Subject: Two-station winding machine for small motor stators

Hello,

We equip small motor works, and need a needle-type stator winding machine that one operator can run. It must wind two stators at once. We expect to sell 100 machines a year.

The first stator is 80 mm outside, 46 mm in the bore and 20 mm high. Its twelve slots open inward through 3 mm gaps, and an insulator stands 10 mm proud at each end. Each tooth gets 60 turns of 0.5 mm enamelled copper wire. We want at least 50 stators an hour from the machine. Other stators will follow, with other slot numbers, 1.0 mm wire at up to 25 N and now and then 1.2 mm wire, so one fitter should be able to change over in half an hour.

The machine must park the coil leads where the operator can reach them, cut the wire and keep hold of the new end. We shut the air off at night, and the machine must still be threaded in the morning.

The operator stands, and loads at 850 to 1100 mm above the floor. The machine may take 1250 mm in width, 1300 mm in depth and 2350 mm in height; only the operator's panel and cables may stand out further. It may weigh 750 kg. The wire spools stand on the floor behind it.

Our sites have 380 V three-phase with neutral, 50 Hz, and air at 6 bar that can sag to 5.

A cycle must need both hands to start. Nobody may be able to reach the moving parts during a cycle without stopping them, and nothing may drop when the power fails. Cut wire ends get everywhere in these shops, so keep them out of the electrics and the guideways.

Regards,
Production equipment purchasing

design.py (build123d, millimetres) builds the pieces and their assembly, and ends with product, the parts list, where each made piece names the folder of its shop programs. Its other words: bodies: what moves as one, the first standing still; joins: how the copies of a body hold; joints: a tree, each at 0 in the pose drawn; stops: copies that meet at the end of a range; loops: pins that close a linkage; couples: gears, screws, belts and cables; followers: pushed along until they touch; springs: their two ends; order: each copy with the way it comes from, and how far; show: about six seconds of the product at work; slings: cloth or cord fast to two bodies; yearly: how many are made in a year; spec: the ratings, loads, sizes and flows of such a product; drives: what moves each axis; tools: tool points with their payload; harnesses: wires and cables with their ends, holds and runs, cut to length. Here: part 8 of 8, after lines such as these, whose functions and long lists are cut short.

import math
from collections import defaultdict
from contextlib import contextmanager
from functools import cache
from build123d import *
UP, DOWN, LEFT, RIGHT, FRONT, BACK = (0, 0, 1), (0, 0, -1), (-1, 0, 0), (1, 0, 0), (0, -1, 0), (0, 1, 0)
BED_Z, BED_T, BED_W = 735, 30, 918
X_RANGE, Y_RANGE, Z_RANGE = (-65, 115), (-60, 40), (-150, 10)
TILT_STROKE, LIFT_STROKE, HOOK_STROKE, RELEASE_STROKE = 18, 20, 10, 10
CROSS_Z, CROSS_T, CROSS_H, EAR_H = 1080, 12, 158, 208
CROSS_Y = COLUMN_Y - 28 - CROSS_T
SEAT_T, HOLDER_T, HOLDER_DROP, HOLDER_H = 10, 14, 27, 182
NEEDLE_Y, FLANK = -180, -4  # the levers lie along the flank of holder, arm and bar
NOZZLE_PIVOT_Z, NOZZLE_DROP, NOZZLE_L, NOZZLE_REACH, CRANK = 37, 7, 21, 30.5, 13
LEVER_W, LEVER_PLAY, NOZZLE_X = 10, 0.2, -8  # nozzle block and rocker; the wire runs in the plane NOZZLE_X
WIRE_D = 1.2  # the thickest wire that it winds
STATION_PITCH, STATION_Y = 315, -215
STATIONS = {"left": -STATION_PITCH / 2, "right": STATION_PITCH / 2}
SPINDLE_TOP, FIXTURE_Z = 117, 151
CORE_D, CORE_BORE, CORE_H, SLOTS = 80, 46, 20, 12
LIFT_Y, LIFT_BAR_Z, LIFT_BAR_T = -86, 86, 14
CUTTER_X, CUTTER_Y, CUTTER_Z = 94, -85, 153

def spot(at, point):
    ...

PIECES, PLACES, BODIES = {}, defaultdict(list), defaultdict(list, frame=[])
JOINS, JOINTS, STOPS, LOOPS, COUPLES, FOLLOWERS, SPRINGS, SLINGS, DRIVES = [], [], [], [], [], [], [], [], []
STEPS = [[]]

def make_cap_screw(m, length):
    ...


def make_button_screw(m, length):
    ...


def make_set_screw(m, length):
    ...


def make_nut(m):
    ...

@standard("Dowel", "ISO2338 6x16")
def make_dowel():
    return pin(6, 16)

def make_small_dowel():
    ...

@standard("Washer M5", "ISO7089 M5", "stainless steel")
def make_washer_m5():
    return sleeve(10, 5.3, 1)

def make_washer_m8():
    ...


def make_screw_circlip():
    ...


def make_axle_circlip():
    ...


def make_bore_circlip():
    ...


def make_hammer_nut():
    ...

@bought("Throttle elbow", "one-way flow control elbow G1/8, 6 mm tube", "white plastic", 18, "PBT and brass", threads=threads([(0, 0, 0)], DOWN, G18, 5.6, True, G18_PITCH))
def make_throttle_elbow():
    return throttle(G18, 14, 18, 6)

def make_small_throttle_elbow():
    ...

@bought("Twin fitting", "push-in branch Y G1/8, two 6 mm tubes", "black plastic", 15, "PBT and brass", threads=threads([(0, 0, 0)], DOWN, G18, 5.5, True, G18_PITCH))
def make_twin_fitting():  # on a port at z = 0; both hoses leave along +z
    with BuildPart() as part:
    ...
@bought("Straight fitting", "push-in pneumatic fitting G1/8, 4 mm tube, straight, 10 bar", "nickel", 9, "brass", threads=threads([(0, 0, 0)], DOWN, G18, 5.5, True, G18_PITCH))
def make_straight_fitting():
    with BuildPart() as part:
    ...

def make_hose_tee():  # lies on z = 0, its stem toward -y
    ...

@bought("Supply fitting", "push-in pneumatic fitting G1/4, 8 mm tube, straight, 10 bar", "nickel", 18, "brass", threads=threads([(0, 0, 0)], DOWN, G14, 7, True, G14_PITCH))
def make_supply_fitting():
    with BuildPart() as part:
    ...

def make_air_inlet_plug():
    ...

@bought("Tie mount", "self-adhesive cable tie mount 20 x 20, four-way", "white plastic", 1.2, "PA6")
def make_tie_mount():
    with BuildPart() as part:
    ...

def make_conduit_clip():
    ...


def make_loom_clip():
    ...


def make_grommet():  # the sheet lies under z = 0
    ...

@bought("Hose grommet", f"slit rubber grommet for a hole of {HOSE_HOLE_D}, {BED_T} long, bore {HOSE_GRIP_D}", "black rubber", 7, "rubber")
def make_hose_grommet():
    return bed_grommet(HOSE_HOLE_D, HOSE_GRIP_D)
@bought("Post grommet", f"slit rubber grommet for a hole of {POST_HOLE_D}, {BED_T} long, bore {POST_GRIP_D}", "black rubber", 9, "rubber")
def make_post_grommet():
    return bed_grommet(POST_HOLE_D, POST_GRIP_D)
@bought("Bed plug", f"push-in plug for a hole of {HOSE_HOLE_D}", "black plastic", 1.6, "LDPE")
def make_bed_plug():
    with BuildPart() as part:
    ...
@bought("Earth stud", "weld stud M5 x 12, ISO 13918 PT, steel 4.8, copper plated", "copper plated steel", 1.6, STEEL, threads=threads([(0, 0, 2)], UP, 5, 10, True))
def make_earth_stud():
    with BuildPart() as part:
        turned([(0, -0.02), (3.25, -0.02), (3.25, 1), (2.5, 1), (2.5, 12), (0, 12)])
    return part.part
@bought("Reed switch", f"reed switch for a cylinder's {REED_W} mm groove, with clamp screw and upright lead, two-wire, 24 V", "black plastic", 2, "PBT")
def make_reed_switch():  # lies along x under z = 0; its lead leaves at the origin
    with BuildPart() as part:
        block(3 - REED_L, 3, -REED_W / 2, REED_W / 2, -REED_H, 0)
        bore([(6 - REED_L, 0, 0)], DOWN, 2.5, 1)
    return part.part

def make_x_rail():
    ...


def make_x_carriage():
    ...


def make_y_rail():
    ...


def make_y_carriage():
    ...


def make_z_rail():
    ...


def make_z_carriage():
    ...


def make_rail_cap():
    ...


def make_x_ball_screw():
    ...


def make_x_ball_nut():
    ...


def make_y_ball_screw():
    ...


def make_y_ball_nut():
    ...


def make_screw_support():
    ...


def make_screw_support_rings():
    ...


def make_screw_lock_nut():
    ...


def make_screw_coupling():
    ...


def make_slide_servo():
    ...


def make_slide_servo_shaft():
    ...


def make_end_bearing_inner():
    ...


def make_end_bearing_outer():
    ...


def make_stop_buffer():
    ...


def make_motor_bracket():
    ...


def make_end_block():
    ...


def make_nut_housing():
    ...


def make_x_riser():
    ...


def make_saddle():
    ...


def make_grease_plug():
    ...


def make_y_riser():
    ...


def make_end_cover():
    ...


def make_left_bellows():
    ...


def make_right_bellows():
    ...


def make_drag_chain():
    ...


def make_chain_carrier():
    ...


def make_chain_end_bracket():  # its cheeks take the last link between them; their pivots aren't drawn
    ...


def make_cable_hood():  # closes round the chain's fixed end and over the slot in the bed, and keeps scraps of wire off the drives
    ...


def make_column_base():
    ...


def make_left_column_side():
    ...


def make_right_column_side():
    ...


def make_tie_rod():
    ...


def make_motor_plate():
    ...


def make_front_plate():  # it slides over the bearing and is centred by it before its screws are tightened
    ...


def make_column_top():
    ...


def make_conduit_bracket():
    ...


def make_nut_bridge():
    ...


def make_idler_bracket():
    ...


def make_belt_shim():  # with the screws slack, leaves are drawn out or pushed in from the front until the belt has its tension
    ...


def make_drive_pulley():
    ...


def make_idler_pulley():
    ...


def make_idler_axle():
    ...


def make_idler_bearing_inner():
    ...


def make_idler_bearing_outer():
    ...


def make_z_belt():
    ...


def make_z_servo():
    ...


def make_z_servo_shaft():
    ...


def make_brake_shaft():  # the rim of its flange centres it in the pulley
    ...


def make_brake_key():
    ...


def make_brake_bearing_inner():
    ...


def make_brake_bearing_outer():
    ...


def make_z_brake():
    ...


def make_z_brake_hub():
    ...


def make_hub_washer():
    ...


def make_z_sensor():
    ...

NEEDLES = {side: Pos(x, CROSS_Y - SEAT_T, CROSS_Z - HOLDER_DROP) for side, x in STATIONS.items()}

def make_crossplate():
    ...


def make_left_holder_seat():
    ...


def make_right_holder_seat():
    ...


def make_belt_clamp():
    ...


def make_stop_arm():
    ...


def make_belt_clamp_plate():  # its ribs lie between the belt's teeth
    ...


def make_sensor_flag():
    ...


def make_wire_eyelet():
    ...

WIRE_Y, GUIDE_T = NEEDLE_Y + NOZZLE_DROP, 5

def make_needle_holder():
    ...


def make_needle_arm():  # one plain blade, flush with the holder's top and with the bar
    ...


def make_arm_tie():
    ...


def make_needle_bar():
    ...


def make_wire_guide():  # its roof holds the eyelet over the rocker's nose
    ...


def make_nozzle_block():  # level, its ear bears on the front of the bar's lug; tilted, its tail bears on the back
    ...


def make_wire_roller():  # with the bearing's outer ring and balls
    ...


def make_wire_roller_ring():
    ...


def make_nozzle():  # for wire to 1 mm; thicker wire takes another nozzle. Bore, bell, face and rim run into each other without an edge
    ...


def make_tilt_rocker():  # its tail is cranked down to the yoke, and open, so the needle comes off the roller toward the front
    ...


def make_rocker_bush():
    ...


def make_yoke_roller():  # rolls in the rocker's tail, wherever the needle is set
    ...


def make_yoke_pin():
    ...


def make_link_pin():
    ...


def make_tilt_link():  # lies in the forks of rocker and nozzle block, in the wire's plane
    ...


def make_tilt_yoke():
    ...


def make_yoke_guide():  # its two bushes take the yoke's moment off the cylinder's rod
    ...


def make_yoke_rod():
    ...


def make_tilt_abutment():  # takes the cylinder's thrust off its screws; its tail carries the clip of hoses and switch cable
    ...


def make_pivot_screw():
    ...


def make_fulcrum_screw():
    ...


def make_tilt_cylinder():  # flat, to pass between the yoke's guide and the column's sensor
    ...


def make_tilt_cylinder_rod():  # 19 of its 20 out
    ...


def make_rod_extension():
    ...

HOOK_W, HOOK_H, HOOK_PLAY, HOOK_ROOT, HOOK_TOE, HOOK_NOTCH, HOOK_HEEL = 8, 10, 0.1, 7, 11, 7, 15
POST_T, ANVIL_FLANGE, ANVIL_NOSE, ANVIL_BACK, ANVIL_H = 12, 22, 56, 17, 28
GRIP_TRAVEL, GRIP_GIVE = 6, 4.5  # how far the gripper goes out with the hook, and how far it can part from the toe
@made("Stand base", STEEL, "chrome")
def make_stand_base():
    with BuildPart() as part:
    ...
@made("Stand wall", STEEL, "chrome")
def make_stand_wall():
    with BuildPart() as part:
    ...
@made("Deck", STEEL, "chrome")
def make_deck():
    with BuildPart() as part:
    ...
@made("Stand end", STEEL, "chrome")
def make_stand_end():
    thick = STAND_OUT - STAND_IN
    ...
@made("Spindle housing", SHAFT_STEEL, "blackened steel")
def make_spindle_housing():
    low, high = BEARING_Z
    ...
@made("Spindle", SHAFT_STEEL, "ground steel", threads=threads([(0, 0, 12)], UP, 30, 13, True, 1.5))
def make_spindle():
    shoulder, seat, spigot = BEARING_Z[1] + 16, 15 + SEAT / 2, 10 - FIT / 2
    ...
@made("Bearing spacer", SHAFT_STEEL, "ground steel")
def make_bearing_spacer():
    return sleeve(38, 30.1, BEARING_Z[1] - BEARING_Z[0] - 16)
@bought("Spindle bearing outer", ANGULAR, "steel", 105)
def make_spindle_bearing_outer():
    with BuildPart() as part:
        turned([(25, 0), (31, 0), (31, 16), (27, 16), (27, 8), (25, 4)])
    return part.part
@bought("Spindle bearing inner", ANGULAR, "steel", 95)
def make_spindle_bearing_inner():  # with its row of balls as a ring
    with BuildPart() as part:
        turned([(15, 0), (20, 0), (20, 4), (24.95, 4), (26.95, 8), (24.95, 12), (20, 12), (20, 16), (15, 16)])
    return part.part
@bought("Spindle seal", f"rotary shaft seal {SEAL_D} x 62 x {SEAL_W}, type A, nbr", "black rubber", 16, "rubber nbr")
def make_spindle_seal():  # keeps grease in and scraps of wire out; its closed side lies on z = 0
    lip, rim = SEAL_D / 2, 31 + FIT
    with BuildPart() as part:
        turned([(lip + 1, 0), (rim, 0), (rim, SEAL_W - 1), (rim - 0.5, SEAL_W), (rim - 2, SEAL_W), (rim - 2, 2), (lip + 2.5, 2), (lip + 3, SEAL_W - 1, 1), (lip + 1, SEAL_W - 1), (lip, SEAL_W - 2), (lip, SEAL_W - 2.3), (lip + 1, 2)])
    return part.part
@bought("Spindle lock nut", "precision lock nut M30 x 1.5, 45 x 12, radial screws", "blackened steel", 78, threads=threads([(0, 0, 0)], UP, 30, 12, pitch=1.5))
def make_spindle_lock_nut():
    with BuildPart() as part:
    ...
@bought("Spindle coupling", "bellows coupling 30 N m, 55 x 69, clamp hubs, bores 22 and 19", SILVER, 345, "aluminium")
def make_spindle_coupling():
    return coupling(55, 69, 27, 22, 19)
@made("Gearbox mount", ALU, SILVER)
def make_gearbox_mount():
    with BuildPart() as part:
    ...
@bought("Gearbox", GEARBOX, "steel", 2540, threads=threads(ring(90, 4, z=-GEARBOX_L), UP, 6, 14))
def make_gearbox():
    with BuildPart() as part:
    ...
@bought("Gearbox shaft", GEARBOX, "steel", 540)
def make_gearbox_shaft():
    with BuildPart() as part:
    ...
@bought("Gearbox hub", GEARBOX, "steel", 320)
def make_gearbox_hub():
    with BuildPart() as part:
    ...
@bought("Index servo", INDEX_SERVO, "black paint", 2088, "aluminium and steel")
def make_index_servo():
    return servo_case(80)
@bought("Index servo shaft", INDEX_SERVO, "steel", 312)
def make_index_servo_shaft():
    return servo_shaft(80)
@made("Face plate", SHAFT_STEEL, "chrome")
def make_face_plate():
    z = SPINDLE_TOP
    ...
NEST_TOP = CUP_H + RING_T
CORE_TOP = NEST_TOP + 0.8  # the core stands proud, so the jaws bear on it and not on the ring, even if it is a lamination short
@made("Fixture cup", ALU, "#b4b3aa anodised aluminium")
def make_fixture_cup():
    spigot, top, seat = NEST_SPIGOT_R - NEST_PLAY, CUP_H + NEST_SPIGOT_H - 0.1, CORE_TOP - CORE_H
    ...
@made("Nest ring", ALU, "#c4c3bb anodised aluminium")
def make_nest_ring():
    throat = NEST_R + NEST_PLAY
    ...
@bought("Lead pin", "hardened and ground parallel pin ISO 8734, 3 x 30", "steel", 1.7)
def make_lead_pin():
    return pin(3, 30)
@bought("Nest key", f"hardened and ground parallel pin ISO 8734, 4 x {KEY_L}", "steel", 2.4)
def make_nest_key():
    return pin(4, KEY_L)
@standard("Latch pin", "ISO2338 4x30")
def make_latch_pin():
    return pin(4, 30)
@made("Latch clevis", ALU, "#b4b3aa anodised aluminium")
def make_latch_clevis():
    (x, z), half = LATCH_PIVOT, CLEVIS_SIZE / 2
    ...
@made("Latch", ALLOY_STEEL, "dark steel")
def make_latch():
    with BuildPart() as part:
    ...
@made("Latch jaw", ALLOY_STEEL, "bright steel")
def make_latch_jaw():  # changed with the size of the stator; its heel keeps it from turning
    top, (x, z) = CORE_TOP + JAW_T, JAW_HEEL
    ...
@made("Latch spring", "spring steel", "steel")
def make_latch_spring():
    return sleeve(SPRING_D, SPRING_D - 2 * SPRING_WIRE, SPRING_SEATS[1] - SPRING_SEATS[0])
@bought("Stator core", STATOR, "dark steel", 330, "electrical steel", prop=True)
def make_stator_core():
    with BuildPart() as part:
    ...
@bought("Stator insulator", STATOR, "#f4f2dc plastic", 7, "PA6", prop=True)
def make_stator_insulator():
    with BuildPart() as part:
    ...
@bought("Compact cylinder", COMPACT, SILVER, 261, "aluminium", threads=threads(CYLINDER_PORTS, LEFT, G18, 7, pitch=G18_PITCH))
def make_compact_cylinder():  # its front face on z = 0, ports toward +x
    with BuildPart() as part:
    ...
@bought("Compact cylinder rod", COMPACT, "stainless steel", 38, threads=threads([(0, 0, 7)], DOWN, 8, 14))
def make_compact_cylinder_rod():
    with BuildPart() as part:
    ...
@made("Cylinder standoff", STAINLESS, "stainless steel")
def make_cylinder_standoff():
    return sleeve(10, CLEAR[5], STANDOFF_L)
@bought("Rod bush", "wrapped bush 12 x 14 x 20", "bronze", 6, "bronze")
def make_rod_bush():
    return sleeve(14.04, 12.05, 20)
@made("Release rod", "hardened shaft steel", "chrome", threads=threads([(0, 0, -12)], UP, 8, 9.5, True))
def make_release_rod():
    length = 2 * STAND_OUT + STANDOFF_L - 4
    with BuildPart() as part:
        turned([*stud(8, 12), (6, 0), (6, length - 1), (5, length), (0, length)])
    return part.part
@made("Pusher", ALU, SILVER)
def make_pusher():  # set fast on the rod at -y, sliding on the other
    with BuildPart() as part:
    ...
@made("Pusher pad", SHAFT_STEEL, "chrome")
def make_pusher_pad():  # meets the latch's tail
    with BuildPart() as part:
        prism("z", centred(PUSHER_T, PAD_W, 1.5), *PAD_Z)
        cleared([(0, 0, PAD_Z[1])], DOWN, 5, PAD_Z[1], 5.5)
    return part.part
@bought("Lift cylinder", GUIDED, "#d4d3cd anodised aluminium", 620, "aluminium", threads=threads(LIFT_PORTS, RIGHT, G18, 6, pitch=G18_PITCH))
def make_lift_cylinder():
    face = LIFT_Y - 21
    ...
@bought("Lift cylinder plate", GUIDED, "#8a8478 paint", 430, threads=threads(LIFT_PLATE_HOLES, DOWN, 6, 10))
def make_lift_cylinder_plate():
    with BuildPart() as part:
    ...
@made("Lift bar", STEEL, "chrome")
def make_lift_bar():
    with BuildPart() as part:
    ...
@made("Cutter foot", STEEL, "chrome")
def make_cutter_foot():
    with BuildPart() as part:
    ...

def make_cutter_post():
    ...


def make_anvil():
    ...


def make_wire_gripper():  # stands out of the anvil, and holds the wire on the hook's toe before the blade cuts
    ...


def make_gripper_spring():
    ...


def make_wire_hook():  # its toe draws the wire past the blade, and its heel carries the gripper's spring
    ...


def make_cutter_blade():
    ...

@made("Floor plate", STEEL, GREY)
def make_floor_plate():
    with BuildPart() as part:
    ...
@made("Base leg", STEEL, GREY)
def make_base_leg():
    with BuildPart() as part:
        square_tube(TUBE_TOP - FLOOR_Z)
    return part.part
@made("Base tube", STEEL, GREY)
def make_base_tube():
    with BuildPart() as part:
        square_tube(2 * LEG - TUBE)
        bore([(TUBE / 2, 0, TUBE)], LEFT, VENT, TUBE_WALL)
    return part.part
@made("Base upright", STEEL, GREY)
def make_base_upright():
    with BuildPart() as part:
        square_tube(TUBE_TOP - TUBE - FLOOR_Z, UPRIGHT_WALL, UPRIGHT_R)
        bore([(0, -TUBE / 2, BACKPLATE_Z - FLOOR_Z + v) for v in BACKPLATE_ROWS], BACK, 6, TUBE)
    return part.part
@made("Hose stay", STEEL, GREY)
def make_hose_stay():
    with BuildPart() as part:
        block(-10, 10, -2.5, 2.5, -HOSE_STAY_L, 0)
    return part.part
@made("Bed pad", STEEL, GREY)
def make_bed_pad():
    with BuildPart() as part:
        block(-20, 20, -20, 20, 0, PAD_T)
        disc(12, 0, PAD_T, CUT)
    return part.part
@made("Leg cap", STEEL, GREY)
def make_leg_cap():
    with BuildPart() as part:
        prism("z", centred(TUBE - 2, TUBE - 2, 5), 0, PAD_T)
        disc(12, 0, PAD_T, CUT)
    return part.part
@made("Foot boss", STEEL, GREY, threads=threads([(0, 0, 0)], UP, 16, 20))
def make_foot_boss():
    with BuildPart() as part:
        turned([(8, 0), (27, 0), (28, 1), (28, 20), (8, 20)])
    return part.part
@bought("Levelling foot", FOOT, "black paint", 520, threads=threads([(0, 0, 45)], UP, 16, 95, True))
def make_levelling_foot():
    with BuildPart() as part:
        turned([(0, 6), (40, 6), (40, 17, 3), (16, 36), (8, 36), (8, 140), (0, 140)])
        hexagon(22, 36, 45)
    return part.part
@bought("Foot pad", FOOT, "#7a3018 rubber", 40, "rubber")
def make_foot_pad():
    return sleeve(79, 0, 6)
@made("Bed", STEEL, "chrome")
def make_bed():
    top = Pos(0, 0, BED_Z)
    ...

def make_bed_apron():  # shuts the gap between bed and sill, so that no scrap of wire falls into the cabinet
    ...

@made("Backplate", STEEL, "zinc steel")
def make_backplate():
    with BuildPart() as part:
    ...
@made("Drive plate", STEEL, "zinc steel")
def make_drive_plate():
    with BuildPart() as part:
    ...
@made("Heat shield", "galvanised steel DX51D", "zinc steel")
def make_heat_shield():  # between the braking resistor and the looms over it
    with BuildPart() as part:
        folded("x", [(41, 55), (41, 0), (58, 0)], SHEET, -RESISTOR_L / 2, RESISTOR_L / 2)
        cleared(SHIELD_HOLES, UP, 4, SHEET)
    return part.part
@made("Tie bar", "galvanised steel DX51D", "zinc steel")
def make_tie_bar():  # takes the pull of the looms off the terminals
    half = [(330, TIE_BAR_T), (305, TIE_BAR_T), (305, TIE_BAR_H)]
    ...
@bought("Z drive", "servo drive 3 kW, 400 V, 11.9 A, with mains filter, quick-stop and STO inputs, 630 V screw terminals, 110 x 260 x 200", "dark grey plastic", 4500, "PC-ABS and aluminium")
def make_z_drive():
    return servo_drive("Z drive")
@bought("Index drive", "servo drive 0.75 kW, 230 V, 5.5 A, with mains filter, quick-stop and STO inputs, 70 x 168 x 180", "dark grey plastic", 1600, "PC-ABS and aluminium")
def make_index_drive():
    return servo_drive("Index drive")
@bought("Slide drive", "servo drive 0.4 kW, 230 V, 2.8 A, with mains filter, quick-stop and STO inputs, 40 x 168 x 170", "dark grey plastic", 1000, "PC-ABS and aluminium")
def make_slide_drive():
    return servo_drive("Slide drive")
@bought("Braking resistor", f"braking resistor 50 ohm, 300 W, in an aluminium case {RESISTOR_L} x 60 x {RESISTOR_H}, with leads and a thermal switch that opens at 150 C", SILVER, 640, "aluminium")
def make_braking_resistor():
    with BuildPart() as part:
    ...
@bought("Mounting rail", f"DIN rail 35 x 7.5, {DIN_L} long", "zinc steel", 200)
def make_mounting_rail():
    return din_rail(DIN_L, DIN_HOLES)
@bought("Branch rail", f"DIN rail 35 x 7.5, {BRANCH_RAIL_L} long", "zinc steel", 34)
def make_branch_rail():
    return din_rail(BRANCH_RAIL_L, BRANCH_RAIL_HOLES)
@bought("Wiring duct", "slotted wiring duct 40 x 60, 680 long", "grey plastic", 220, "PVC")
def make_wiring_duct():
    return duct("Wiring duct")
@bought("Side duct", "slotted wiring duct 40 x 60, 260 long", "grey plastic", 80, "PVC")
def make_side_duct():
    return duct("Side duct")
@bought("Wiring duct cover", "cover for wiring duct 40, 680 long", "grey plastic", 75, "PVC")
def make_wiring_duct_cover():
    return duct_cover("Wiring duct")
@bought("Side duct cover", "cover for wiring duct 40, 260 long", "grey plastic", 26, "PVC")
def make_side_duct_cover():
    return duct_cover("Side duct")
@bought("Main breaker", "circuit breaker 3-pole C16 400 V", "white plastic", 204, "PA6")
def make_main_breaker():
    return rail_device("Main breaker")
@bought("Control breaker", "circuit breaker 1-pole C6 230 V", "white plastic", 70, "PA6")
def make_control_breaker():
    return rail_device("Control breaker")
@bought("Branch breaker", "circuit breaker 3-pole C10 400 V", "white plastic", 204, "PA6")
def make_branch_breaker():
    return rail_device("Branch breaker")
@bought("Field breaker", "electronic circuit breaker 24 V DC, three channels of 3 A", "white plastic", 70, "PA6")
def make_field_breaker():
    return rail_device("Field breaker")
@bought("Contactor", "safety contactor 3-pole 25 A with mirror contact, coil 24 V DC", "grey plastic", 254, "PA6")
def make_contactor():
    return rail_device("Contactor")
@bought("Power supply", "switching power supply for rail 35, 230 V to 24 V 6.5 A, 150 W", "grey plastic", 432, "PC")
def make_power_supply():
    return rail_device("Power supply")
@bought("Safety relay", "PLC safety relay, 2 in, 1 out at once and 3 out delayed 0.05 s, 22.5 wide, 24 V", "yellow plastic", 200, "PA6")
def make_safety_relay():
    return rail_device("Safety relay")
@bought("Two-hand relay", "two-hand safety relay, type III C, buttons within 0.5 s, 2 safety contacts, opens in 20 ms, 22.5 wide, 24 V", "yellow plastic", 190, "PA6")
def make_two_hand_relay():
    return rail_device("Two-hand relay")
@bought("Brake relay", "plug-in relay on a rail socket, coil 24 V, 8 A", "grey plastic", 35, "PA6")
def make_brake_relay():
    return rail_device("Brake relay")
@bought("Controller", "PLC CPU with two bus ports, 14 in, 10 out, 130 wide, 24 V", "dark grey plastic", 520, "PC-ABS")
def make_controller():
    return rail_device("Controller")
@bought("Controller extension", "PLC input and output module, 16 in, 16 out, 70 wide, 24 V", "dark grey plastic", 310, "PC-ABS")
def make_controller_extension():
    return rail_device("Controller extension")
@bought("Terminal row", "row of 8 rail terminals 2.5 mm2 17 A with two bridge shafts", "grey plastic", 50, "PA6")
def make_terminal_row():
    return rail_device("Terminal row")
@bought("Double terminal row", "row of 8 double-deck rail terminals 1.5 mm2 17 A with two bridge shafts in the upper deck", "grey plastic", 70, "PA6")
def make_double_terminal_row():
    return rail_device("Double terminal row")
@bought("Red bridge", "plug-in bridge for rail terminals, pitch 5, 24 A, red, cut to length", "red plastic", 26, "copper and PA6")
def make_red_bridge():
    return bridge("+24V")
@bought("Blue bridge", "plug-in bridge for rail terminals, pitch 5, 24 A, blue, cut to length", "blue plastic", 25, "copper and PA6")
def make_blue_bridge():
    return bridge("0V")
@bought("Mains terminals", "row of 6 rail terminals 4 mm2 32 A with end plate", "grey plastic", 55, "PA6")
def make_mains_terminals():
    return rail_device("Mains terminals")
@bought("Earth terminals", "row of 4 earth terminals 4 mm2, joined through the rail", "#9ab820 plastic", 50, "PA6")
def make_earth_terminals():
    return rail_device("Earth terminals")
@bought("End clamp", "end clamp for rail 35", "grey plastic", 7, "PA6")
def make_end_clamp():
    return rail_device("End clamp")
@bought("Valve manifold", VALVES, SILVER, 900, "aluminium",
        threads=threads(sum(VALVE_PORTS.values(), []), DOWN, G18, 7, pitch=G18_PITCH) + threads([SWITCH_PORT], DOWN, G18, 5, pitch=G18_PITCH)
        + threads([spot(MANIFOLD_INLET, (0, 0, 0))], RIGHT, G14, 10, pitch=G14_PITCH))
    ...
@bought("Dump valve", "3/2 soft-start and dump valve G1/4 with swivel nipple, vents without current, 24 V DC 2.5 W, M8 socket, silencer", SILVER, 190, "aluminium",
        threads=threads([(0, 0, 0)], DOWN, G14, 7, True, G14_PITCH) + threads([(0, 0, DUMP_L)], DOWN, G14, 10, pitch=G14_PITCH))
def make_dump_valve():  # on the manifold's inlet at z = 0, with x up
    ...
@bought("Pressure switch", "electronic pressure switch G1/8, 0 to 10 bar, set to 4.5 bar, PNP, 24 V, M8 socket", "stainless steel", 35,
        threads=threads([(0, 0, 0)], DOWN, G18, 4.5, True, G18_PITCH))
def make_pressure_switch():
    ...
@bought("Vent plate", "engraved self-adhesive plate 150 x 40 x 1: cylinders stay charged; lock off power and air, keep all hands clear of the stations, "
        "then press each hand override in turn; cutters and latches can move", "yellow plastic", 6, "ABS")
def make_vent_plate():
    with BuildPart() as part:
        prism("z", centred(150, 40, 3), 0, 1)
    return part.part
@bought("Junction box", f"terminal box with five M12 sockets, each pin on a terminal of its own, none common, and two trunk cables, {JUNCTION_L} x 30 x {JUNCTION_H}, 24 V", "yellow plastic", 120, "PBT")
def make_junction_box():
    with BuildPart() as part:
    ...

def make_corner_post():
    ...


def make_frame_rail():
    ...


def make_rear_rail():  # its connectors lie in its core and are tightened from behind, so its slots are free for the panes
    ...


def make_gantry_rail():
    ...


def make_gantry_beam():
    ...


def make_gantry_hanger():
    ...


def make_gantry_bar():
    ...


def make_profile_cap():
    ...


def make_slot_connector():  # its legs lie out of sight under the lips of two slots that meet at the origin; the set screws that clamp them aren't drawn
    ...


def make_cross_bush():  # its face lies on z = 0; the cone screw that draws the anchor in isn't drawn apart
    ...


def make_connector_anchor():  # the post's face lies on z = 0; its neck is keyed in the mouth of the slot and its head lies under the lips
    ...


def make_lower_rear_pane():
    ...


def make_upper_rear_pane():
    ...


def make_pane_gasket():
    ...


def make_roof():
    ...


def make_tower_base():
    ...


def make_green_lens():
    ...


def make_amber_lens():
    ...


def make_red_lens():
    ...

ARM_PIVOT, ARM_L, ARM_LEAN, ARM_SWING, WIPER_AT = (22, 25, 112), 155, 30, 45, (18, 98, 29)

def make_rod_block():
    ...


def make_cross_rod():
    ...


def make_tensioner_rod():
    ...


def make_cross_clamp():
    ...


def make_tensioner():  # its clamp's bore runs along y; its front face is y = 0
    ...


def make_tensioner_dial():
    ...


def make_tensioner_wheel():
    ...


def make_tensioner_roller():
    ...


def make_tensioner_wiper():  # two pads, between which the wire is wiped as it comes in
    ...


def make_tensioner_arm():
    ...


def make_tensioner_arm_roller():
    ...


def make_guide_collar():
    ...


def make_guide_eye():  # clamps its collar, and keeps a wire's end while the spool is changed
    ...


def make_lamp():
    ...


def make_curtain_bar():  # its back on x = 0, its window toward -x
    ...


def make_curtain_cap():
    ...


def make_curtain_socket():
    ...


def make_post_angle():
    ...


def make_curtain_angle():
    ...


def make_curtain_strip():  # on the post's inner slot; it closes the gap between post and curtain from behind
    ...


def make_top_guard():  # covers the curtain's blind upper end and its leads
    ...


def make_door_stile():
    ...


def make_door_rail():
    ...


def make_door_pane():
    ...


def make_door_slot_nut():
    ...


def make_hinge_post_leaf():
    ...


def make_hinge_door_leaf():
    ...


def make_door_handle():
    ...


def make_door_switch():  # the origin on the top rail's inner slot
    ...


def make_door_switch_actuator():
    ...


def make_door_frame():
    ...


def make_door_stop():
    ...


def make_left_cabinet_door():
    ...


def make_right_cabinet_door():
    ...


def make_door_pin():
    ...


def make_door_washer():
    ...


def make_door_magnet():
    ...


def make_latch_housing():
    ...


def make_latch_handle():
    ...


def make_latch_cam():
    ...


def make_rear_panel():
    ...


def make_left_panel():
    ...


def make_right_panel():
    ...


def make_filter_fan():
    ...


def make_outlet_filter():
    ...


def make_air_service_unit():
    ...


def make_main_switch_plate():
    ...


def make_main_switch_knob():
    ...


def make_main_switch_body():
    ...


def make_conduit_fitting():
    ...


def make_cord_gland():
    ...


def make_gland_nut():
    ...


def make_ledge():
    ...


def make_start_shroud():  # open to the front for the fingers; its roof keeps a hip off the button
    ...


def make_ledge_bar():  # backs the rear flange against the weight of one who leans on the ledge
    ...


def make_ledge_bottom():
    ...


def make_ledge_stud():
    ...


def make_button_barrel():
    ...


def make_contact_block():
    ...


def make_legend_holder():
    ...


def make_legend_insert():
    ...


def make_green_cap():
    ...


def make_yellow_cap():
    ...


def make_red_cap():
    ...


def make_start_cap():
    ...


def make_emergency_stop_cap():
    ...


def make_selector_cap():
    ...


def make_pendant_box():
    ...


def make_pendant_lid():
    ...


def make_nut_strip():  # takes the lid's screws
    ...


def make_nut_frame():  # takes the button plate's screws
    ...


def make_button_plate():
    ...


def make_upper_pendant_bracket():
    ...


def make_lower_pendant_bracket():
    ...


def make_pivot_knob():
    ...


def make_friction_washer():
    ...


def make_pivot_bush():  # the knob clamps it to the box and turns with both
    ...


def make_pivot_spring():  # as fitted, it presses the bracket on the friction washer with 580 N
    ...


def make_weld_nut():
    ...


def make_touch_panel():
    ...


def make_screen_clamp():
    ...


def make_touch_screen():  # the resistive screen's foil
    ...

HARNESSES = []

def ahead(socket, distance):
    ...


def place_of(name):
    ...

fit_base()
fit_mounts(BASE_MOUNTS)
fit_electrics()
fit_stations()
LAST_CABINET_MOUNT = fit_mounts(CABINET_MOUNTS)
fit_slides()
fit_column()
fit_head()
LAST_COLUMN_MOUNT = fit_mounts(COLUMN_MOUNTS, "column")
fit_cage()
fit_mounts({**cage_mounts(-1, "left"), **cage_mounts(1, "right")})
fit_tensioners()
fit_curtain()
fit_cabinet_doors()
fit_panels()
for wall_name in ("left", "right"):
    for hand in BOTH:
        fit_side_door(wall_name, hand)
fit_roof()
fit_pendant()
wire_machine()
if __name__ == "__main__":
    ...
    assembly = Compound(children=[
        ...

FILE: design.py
        *[at * make_cutter_post() for at in PLACES["Cutter post"]],  # Cutter post
        *[at * make_nut(6) for at in PLACES["Nut M6"]],  # Nut M6
        *[at * make_wire_hook() for at in PLACES["Wire hook"]],  # Wire hook
        *[at * make_anvil() for at in PLACES["Anvil"]],  # Anvil
        *[at * make_wire_gripper() for at in PLACES["Wire gripper"]],  # Wire gripper
        *[at * make_gripper_spring() for at in PLACES["Gripper spring"]],  # Gripper spring
        *[at * make_cutter_blade() for at in PLACES["Cutter blade"]],  # Cutter blade
        *[at * make_cap_screw(3, 10) for at in PLACES["Cap screw M3x10"]],  # Cap screw M3x10
        *[at * make_cap_screw(5, 70) for at in PLACES["Cap screw M5x70"]],  # Cap screw M5x70
        *[at * make_cap_screw(6, 16) for at in PLACES["Cap screw M6x16"]],  # Cap screw M6x16
        *[at * make_x_rail() for at in PLACES["X rail"]],  # X rail
        *[at * make_x_carriage() for at in PLACES["X carriage"]],  # X carriage
        *[at * make_motor_bracket() for at in PLACES["Motor bracket"]],  # Motor bracket
        *[at * make_screw_support() for at in PLACES["Screw support"]],  # Screw support
        *[at * make_screw_support_rings() for at in PLACES["Screw support rings"]],  # Screw support rings
        *[at * make_x_ball_screw() for at in PLACES["X ball screw"]],  # X ball screw
        *[at * make_x_ball_nut() for at in PLACES["X ball nut"]],  # X ball nut
        *[at * make_screw_lock_nut() for at in PLACES["Screw lock nut"]],  # Screw lock nut
        *[at * make_screw_coupling() for at in PLACES["Screw coupling"]],  # Screw coupling
        *[at * make_slide_servo() for at in PLACES["Slide servo"]],  # Slide servo
        *[at * make_slide_servo_shaft() for at in PLACES["Slide servo shaft"]],  # Slide servo shaft
        *[at * make_cap_screw(5, 16) for at in PLACES["Cap screw M5x16"]],  # Cap screw M5x16
        *[at * make_nut_housing() for at in PLACES["Nut housing"]],  # Nut housing
        *[at * make_end_bearing_inner() for at in PLACES["End bearing inner"]],  # End bearing inner
        *[at * make_end_bearing_outer() for at in PLACES["End bearing outer"]],  # End bearing outer
        *[at * make_screw_circlip() for at in PLACES["Screw circlip"]],  # Screw circlip
        *[at * make_end_block() for at in PLACES["End block"]],  # End block
        *[at * make_stop_buffer() for at in PLACES["Stop buffer"]],  # Stop buffer
        *[at * make_drag_chain() for at in PLACES["Drag chain"]],  # Drag chain
        *[at * make_button_screw(5, 12) for at in PLACES["Button screw M5x12"]],  # Button screw M5x12
        *[at * make_cable_hood() for at in PLACES["Cable hood"]],  # Cable hood
        *[at * make_button_screw(4, 10) for at in PLACES["Button screw M4x10"]],  # Button screw M4x10
        *[at * make_x_riser() for at in PLACES["X riser"]],  # X riser
        *[at * make_saddle() for at in PLACES["Saddle"]],  # Saddle
        *[at * make_cap_screw(5, 45) for at in PLACES["Cap screw M5x45"]],  # Cap screw M5x45
        *[at * make_grease_plug() for at in PLACES["Grease plug"]],  # Grease plug
        *[at * make_y_rail() for at in PLACES["Y rail"]],  # Y rail
        *[at * make_y_carriage() for at in PLACES["Y carriage"]],  # Y carriage
        *[at * make_y_ball_screw() for at in PLACES["Y ball screw"]],  # Y ball screw
        *[at * make_y_ball_nut() for at in PLACES["Y ball nut"]],  # Y ball nut
        *[at * make_chain_carrier() for at in PLACES["Chain carrier"]],  # Chain carrier
        *[at * make_cap_screw(5, 12) for at in PLACES["Cap screw M5x12"]],  # Cap screw M5x12
        *[at * make_chain_end_bracket() for at in PLACES["Chain end bracket"]],  # Chain end bracket
        *[at * make_button_screw(5, 8) for at in PLACES["Button screw M5x8"]],  # Button screw M5x8
        *[at * make_conduit_clip() for at in PLACES["Conduit clip"]],  # Conduit clip
        *[at * make_left_bellows() for at in PLACES["Left bellows"]],  # Left bellows
        *[at * make_end_cover() for at in PLACES["End cover"]],  # End cover
        *[at * make_right_bellows() for at in PLACES["Right bellows"]],  # Right bellows
        *[at * make_y_riser() for at in PLACES["Y riser"]],  # Y riser
        *[at * make_column_base() for at in PLACES["Column base"]],  # Column base
        *[at * make_left_column_side() for at in PLACES["Left column side"]],  # Left column side
        *[at * make_right_column_side() for at in PLACES["Right column side"]],  # Right column side
        *[at * make_z_rail() for at in PLACES["Z rail"]],  # Z rail
        *[at * make_rail_cap() for at in PLACES["Rail cap"]],  # Rail cap
        *[at * make_z_carriage() for at in PLACES["Z carriage"]],  # Z carriage
        *[at * make_cap_screw(4, 30) for at in PLACES["Cap screw M4x30"]],  # Cap screw M4x30
        *[at * make_nut_bridge() for at in PLACES["Nut bridge"]],  # Nut bridge
        *[at * make_belt_shim() for at in PLACES["Belt shim"]],  # Belt shim
        *[at * make_idler_axle() for at in PLACES["Idler axle"]],  # Idler axle
        *[at * make_idler_bearing_inner() for at in PLACES["Idler bearing inner"]],  # Idler bearing inner
        *[at * make_idler_bearing_outer() for at in PLACES["Idler bearing outer"]],  # Idler bearing outer
        *[at * make_axle_circlip() for at in PLACES["Axle circlip"]],  # Axle circlip
        *[at * make_idler_pulley() for at in PLACES["Idler pulley"]],  # Idler pulley
        *[at * make_bore_circlip() for at in PLACES["Bore circlip"]],  # Bore circlip
        *[at * make_idler_bracket() for at in PLACES["Idler bracket"]],  # Idler bracket
        *[at * make_nut(10) for at in PLACES["Nut M10"]],  # Nut M10
        *[at * make_cap_screw(6, 30) for at in PLACES["Cap screw M6x30"]],  # Cap screw M6x30
        *[at * make_tie_rod() for at in PLACES["Tie rod"]],  # Tie rod
        *[at * make_motor_plate() for at in PLACES["Motor plate"]],  # Motor plate
        *[at * make_z_servo() for at in PLACES["Z servo"]],  # Z servo
        *[at * make_z_servo_shaft() for at in PLACES["Z servo shaft"]],  # Z servo shaft
        *[at * make_drive_pulley() for at in PLACES["Drive pulley"]],  # Drive pulley
        *[at * make_set_screw(5, 8) for at in PLACES["Set screw M5x8"]],  # Set screw M5x8
        *[at * make_z_belt() for at in PLACES["Z belt"]],  # Z belt
        *[at * make_brake_shaft() for at in PLACES["Brake shaft"]],  # Brake shaft
        *[at * make_brake_bearing_inner() for at in PLACES["Brake bearing inner"]],  # Brake bearing inner
        *[at * make_brake_bearing_outer() for at in PLACES["Brake bearing outer"]],  # Brake bearing outer
        *[at * make_front_plate() for at in PLACES["Front plate"]],  # Front plate
        *[at * make_brake_key() for at in PLACES["Brake key"]],  # Brake key
        *[at * make_z_brake_hub() for at in PLACES["Z brake hub"]],  # Z brake hub
        *[at * make_hub_washer() for at in PLACES["Hub washer"]],  # Hub washer
        *[at * make_z_brake() for at in PLACES["Z brake"]],  # Z brake
        *[at * make_column_top() for at in PLACES["Column top"]],  # Column top
        *[at * make_cap_screw(4, 12) for at in PLACES["Cap screw M4x12"]],  # Cap screw M4x12
        *[at * make_z_sensor() for at in PLACES["Z sensor"]],  # Z sensor
        *[at * make_crossplate() for at in PLACES["Crossplate"]],  # Crossplate
        *[at * make_belt_clamp() for at in PLACES["Belt clamp"]],  # Belt clamp
        *[at * make_stop_arm() for at in PLACES["Stop arm"]],  # Stop arm
        *[at * make_small_dowel() for at in PLACES["Small dowel"]],  # Small dowel
        *[at * make_left_holder_seat() for at in PLACES["Left holder seat"]],  # Left holder seat
        *[at * make_needle_holder() for at in PLACES["Needle holder"]],  # Needle holder
        *[at * make_needle_arm() for at in PLACES["Needle arm"]],  # Needle arm
        *[at * make_arm_tie() for at in PLACES["Arm tie"]],  # Arm tie
        *[at * make_needle_bar() for at in PLACES["Needle bar"]],  # Needle bar
        *[at * make_wire_guide() for at in PLACES["Wire guide"]],  # Wire guide
        *[at * make_wire_eyelet() for at in PLACES["Wire eyelet"]],  # Wire eyelet
        *[at * make_nozzle_block() for at in PLACES["Nozzle block"]],  # Nozzle block
        *[at * make_nozzle() for at in PLACES["Nozzle"]],  # Nozzle
        *[at * make_set_screw(3, 4) for at in PLACES["Set screw M3x4"]],  # Set screw M3x4
        *[at * make_wire_roller() for at in PLACES["Wire roller"]],  # Wire roller
        *[at * make_wire_roller_ring() for at in PLACES["Wire roller ring"]],  # Wire roller ring
        *[at * make_pivot_screw() for at in PLACES["Pivot screw"]],  # Pivot screw
        *[at * make_tilt_rocker() for at in PLACES["Tilt rocker"]],  # Tilt rocker
        *[at * make_rocker_bush() for at in PLACES["Rocker bush"]],  # Rocker bush
        *[at * make_fulcrum_screw() for at in PLACES["Fulcrum screw"]],  # Fulcrum screw
        *[at * make_tilt_link() for at in PLACES["Tilt link"]],  # Tilt link
        *[at * make_link_pin() for at in PLACES["Link pin"]],  # Link pin
        *[at * make_yoke_guide() for at in PLACES["Yoke guide"]],  # Yoke guide
        *[at * make_tilt_cylinder() for at in PLACES["Tilt cylinder"]],  # Tilt cylinder
        *[at * make_tilt_cylinder_rod() for at in PLACES["Tilt cylinder rod"]],  # Tilt cylinder rod
        *[at * make_small_throttle_elbow() for at in PLACES["Small throttle elbow"]],  # Small throttle elbow
        *[at * make_rod_extension() for at in PLACES["Rod extension"]],  # Rod extension
        *[at * make_tilt_yoke() for at in PLACES["Tilt yoke"]],  # Tilt yoke
        *[at * make_yoke_rod() for at in PLACES["Yoke rod"]],  # Yoke rod
        *[at * make_set_screw(4, 5) for at in PLACES["Set screw M4x5"]],  # Set screw M4x5
        *[at * make_tilt_abutment() for at in PLACES["Tilt abutment"]],  # Tilt abutment
        *[at * make_button_screw(5, 25) for at in PLACES["Button screw M5x25"]],  # Button screw M5x25
        *[at * make_yoke_roller() for at in PLACES["Yoke roller"]],  # Yoke roller
        *[at * make_yoke_pin() for at in PLACES["Yoke pin"]],  # Yoke pin
        *[at * make_cap_screw(5, 65) for at in PLACES["Cap screw M5x65"]],  # Cap screw M5x65
        *[at * make_loom_clip() for at in PLACES["Loom clip"]],  # Loom clip
        *[at * make_right_holder_seat() for at in PLACES["Right holder seat"]],  # Right holder seat
        *[at * make_belt_clamp_plate() for at in PLACES["Belt clamp plate"]],  # Belt clamp plate
        *[at * make_sensor_flag() for at in PLACES["Sensor flag"]],  # Sensor flag
        *[at * make_cap_screw(3, 16) for at in PLACES["Cap screw M3x16"]],  # Cap screw M3x16
        *[at * make_conduit_bracket() for at in PLACES["Conduit bracket"]],  # Conduit bracket
        *[at * make_hose_tee() for at in PLACES["Hose tee"]],  # Hose tee
        *[at * make_bed_apron() for at in PLACES["Bed apron"]],  # Bed apron
        *[at * make_corner_post() for at in PLACES["Corner post"]],  # Corner post
        *[at * make_frame_rail() for at in PLACES["Frame rail"]],  # Frame rail
        *[at * make_slot_connector() for at in PLACES["Slot connector"]],  # Slot connector
        *[at * make_rear_rail() for at in PLACES["Rear rail"]],  # Rear rail
        *[at * make_cross_bush() for at in PLACES["Cross bush"]],  # Cross bush
        *[at * make_connector_anchor() for at in PLACES["Connector anchor"]],  # Connector anchor
        *[at * make_pane_gasket() for at in PLACES["Pane gasket"]],  # Pane gasket
        *[at * make_lower_rear_pane() for at in PLACES["Lower rear pane"]],  # Lower rear pane
        *[at * make_upper_rear_pane() for at in PLACES["Upper rear pane"]],  # Upper rear pane
        *[at * make_gantry_bar() for at in PLACES["Gantry bar"]],  # Gantry bar
        *[at * make_hammer_nut() for at in PLACES["Hammer nut"]],  # Hammer nut
        *[at * make_rod_block() for at in PLACES["Rod block"]],  # Rod block
        *[at * make_cross_clamp() for at in PLACES["Cross clamp"]],  # Cross clamp
        *[at * make_guide_collar() for at in PLACES["Guide collar"]],  # Guide collar
        *[at * make_cross_rod() for at in PLACES["Cross rod"]],  # Cross rod
        *[at * make_guide_eye() for at in PLACES["Guide eye"]],  # Guide eye
        *[at * make_gantry_hanger() for at in PLACES["Gantry hanger"]],  # Gantry hanger
        *[at * make_cap_screw(8, 45) for at in PLACES["Cap screw M8x45"]],  # Cap screw M8x45
        *[at * make_gantry_beam() for at in PLACES["Gantry beam"]],  # Gantry beam
        *[at * make_profile_cap() for at in PLACES["Profile cap"]],  # Profile cap
        *[at * make_gantry_rail() for at in PLACES["Gantry rail"]],  # Gantry rail
        *[at * make_tensioner_rod() for at in PLACES["Tensioner rod"]],  # Tensioner rod
        *[at * make_tensioner() for at in PLACES["Tensioner"]],  # Tensioner
        *[at * make_tensioner_dial() for at in PLACES["Tensioner dial"]],  # Tensioner dial
        *[at * make_tensioner_wheel() for at in PLACES["Tensioner wheel"]],  # Tensioner wheel
        *[at * make_tensioner_roller() for at in PLACES["Tensioner roller"]],  # Tensioner roller
        *[at * make_tensioner_wiper() for at in PLACES["Tensioner wiper"]],  # Tensioner wiper
        *[at * make_tensioner_arm() for at in PLACES["Tensioner arm"]],  # Tensioner arm
        *[at * make_tensioner_arm_roller() for at in PLACES["Tensioner arm roller"]],  # Tensioner arm roller
        *[at * make_lamp() for at in PLACES["Lamp"]],  # Lamp
        *[at * make_post_angle() for at in PLACES["Post angle"]],  # Post angle
        *[at * make_cap_screw(6, 12) for at in PLACES["Cap screw M6x12"]],  # Cap screw M6x12
        *[at * make_curtain_bar() for at in PLACES["Curtain bar"]],  # Curtain bar
        *[at * make_curtain_cap() for at in PLACES["Curtain cap"]],  # Curtain cap
        *[at * make_curtain_socket() for at in PLACES["Curtain socket"]],  # Curtain socket
        *[at * make_curtain_angle() for at in PLACES["Curtain angle"]],  # Curtain angle
        *[at * make_curtain_strip() for at in PLACES["Curtain strip"]],  # Curtain strip
        *[at * make_top_guard() for at in PLACES["Top guard"]],  # Top guard
        *[at * make_door_frame() for at in PLACES["Door frame"]],  # Door frame
        *[at * make_door_stop() for at in PLACES["Door stop"]],  # Door stop
        *[at * make_grommet() for at in PLACES["Grommet"]],  # Grommet
        *[at * make_door_magnet() for at in PLACES["Door magnet"]],  # Door magnet
        *[at * make_left_cabinet_door() for at in PLACES["Left cabinet door"]],  # Left cabinet door
        *[at * make_door_washer() for at in PLACES["Door washer"]],  # Door washer
        *[at * make_door_pin() for at in PLACES["Door pin"]],  # Door pin
        *[at * make_right_cabinet_door() for at in PLACES["Right cabinet door"]],  # Right cabinet door
        *[at * make_latch_housing() for at in PLACES["Latch housing"]],  # Latch housing
        *[at * make_latch_handle() for at in PLACES["Latch handle"]],  # Latch handle
        *[at * make_latch_cam() for at in PLACES["Latch cam"]],  # Latch cam
        *[at * make_left_panel() for at in PLACES["Left panel"]],  # Left panel
        *[at * make_filter_fan() for at in PLACES["Filter fan"]],  # Filter fan
        *[at * make_air_service_unit() for at in PLACES["Air service unit"]],  # Air service unit
        *[at * make_air_inlet_plug() for at in PLACES["Air inlet plug"]],  # Air inlet plug
        *[at * make_right_panel() for at in PLACES["Right panel"]],  # Right panel
        *[at * make_outlet_filter() for at in PLACES["Outlet filter"]],  # Outlet filter
        *[at * make_main_switch_plate() for at in PLACES["Main switch plate"]],  # Main switch plate
        *[at * make_main_switch_knob() for at in PLACES["Main switch knob"]],  # Main switch knob
        *[at * make_main_switch_body() for at in PLACES["Main switch body"]],  # Main switch body
        *[at * make_cord_gland() for at in PLACES["Cord gland"]],  # Cord gland
        *[at * make_gland_nut() for at in PLACES["Gland nut"]],  # Gland nut
        *[at * make_conduit_fitting() for at in PLACES["Conduit fitting"]],  # Conduit fitting
        *[at * make_rear_panel() for at in PLACES["Rear panel"]],  # Rear panel
        *[at * make_ledge() for at in PLACES["Ledge"]],  # Ledge
        *[at * make_ledge_stud() for at in PLACES["Ledge stud"]],  # Ledge stud
        *[at * make_start_shroud() for at in PLACES["Start shroud"]],  # Start shroud
        *[at * make_ledge_bar() for at in PLACES["Ledge bar"]],  # Ledge bar
        *[at * make_legend_holder() for at in PLACES["Legend holder"]],  # Legend holder
        *[at * make_button_barrel() for at in PLACES["Button barrel"]],  # Button barrel
        *[at * make_start_cap() for at in PLACES["Start cap"]],  # Start cap
        *[at * make_red_cap() for at in PLACES["Red cap"]],  # Red cap
        *[at * make_green_cap() for at in PLACES["Green cap"]],  # Green cap
        *[at * make_contact_block() for at in PLACES["Contact block"]],  # Contact block
        *[at * make_ledge_bottom() for at in PLACES["Ledge bottom"]],  # Ledge bottom
        *[at * make_door_switch() for at in PLACES["Door switch"]],  # Door switch
        *[at * make_door_pane() for at in PLACES["Door pane"]],  # Door pane
        *[at * make_door_rail() for at in PLACES["Door rail"]],  # Door rail
        *[at * make_door_stile() for at in PLACES["Door stile"]],  # Door stile
        *[at * make_door_slot_nut() for at in PLACES["Door slot nut"]],  # Door slot nut
        *[at * make_door_switch_actuator() for at in PLACES["Door switch actuator"]],  # Door switch actuator
        *[at * make_door_handle() for at in PLACES["Door handle"]],  # Door handle
        *[at * make_hinge_post_leaf() for at in PLACES["Hinge post leaf"]],  # Hinge post leaf
        *[at * make_hinge_door_leaf() for at in PLACES["Hinge door leaf"]],  # Hinge door leaf
        *[at * make_button_screw(6, 16) for at in PLACES["Button screw M6x16"]],  # Button screw M6x16
        *[at * make_roof() for at in PLACES["Roof"]],  # Roof
        *[at * make_tower_base() for at in PLACES["Tower base"]],  # Tower base
        *[at * make_green_lens() for at in PLACES["Green lens"]],  # Green lens
        *[at * make_amber_lens() for at in PLACES["Amber lens"]],  # Amber lens
        *[at * make_red_lens() for at in PLACES["Red lens"]],  # Red lens
        *[at * make_button_screw(4, 12) for at in PLACES["Button screw M4x12"]],  # Button screw M4x12
        *[at * make_washer_m8() for at in PLACES["Washer M8"]],  # Washer M8
        *[at * make_lower_pendant_bracket() for at in PLACES["Lower pendant bracket"]],  # Lower pendant bracket
        *[at * make_upper_pendant_bracket() for at in PLACES["Upper pendant bracket"]],  # Upper pendant bracket
        *[at * make_pendant_box() for at in PLACES["Pendant box"]],  # Pendant box
        *[at * make_nut_frame() for at in PLACES["Nut frame"]],  # Nut frame
        *[at * make_weld_nut() for at in PLACES["Weld nut"]],  # Weld nut
        *[at * make_touch_panel() for at in PLACES["Touch panel"]],  # Touch panel
        *[at * make_touch_screen() for at in PLACES["Touch screen"]],  # Touch screen
        *[at * make_screen_clamp() for at in PLACES["Screen clamp"]],  # Screen clamp
        *[at * make_set_screw(4, 20) for at in PLACES["Set screw M4x20"]],  # Set screw M4x20
        *[at * make_button_plate() for at in PLACES["Button plate"]],  # Button plate
        *[at * make_button_screw(3, 8) for at in PLACES["Button screw M3x8"]],  # Button screw M3x8
        *[at * make_legend_insert() for at in PLACES["Legend insert"]],  # Legend insert
        *[at * make_yellow_cap() for at in PLACES["Yellow cap"]],  # Yellow cap
        *[at * make_selector_cap() for at in PLACES["Selector cap"]],  # Selector cap
        *[at * make_emergency_stop_cap() for at in PLACES["Emergency stop cap"]],  # Emergency stop cap
        *[at * make_friction_washer() for at in PLACES["Friction washer"]],  # Friction washer
        *[at * make_pivot_bush() for at in PLACES["Pivot bush"]],  # Pivot bush
        *[at * make_pivot_spring() for at in PLACES["Pivot spring"]],  # Pivot spring
        *[at * make_pivot_knob() for at in PLACES["Pivot knob"]],  # Pivot knob
        *[at * make_pendant_lid() for at in PLACES["Pendant lid"]],  # Pendant lid
        *[at * make_nut_strip() for at in PLACES["Nut strip"]],  # Nut strip
    ])


def both_stations(name, value):
    return {f"{side} {name}": value for side in STATIONS}


NOZZLE_Z = CROSS_Z - HOLDER_DROP + NOZZLE_PIVOT_Z - NOZZLE_DROP
OVER_CORE = BED_Z + FIXTURE_Z + CORE_TOP + 14 - NOZZLE_Z

UNDER_CORE = OVER_CORE - CORE_H - 28
FIRST_TURN_Y = -7  # the nozzle's tip lies near the floor of the slot
# Tilted down, the nozzle lays the wire in the notch of the lifted, open hook.
CUT_Y = STATION_Y + CUTTER_Y + ANVIL_NOSE + (HOOK_STROKE + GRIP_TRAVEL) / 2 - (CROSS_Y - SEAT_T + WIRE_Y)
CUT_Z = BED_Z + LIFT_BAR_Z + LIFT_BAR_T + CUTTER_Z + LIFT_STROKE + HOOK_H / 4 - (NOZZLE_Z + NOZZLE_DROP - NOZZLE_REACH)


def one_turn(number):
    """Down one slot, a tooth on, up the next slot and back, with a step of one wire; the tension arms give as the needle dives."""
    return [{"move": {"z axis": UNDER_CORE, **both_stations("tension arm", ARM_SWING / 2)}, "seconds": 0.3},
            {"move": both_stations("index", 360 / SLOTS), "seconds": 0.2},
            {"move": {"z axis": OVER_CORE, **both_stations("tension arm", ARM_SWING / 4)}, "seconds": 0.3},
            {"move": {"y axis": FIRST_TURN_Y + number * WIRE_D, **both_stations("index", 0)}, "seconds": 0.2}]


product = {
    "name": "Two-station needle stator winder",
    "yearly": 100,

    "pieces": PIECES,
    "bodies": BODIES,
    "joins": JOINS,
    "joints": JOINTS,
    "stops": STOPS,
    "loops": LOOPS,
    "couples": COUPLES,
    "followers": FOLLOWERS,
    "springs": SPRINGS,
    "slings": SLINGS,
    "drives": DRIVES,
    "tools": [{"on": f"Nozzle-{k + 1}", "at": spot(at, (NOZZLE_X, NEEDLE_Y - NOZZLE_REACH, NOZZLE_PIVOT_Z - NOZZLE_DROP)), "payload_kg": 3} for k, at in enumerate(NEEDLES.values())]
    + [{"on": f"Nest ring-{k + 1}", "at": (x, STATION_Y, BED_Z + FIXTURE_Z + NEST_TOP), "payload_kg": 8} for k, x in enumerate(STATIONS.values())],
    "harnesses": HARNESSES,
    "order": STEPS[0],
    "show": [
        {"move": {"x axis": -NOZZLE_X, "y axis": FIRST_TURN_Y, "z axis": OVER_CORE, **both_stations("tension arm", ARM_SWING / 4)}, "seconds": 0.8},
        *one_turn(1), *one_turn(2),
        {"move": {"z axis": -30, "y axis": 0, **both_stations("tension arm", 0)}, "seconds": 0.4},
        {"move": {**both_stations("index", 180), **both_stations("tilt", TILT_STROKE)}, "seconds": 0.6},
        {"move": {"x axis": X_RANGE[1], "y axis": CUT_Y, "cutter lift": LIFT_STROKE, **both_stations("hook", HOOK_STROKE)}, "seconds": 0.7},
        {"move": {"z axis": CUT_Z}, "seconds": 0.2},
        {"move": both_stations("hook", 0), "seconds": 0.2},
        {"move": {"z axis": 0}, "seconds": 0.3},
        {"move": {"x axis": 0, "y axis": 0, "cutter lift": 0, **both_stations("tilt", 0), **both_stations("index", 0)}, "seconds": 0.8},
        {"move": both_stations("release", RELEASE_STROKE), "seconds": 0.4},
    ],
    "spec": {
        "size": [None, None, 2100],
        "grams": 630000,
        "volts": 380,
        "watts": 5500,
        "mates": [["Frame rail-1", "slot I8"], ["Door stile-1", "slot I5"], ["Z rail-1", "rail 15"], ["X rail-1", "rail 20"], ["Nut housing-1", "nut housing 16"],
                  ["Motor bracket-1", "FK 12 mount"], ["Motor bracket-1", "servo 60 input"], ["Motor plate-1", "servo 130 input"],
                  ["Gearbox mount-1", "planetary square 90 mount"], ["Front plate-1", "housing seat 6004"], ["Brake shaft-1", "keyed shaft 19"], ["Button plate-1", "22 hole"]],
        "work": [{"drive": "left hook", "by": "fluid", "out": "left hook", "travel": HOOK_STROKE, "newtons": 250, "rated": 415},  # shears copper wire of 1.2
                 {"drive": "left tilt", "by": "fluid", "out": "left nozzle", "travel": 89, "newtons": 2300, "rated": 415}],  # wire at 30 N, dragged and bent over the lip
        "flows": [{"of": "air", "bar": 6, "in": ahead(place_of("Air inlet plug-1"), 24), "out": ahead(place_of("Supply fitting-2"), 16), "bore": 5}],
        "loads": [{"on": f"Nozzle block-{k}", "newtons": 30, "way": way} for k, way in ((1, DOWN), (2, RIGHT))],  # the wire's greatest tension
    },
}
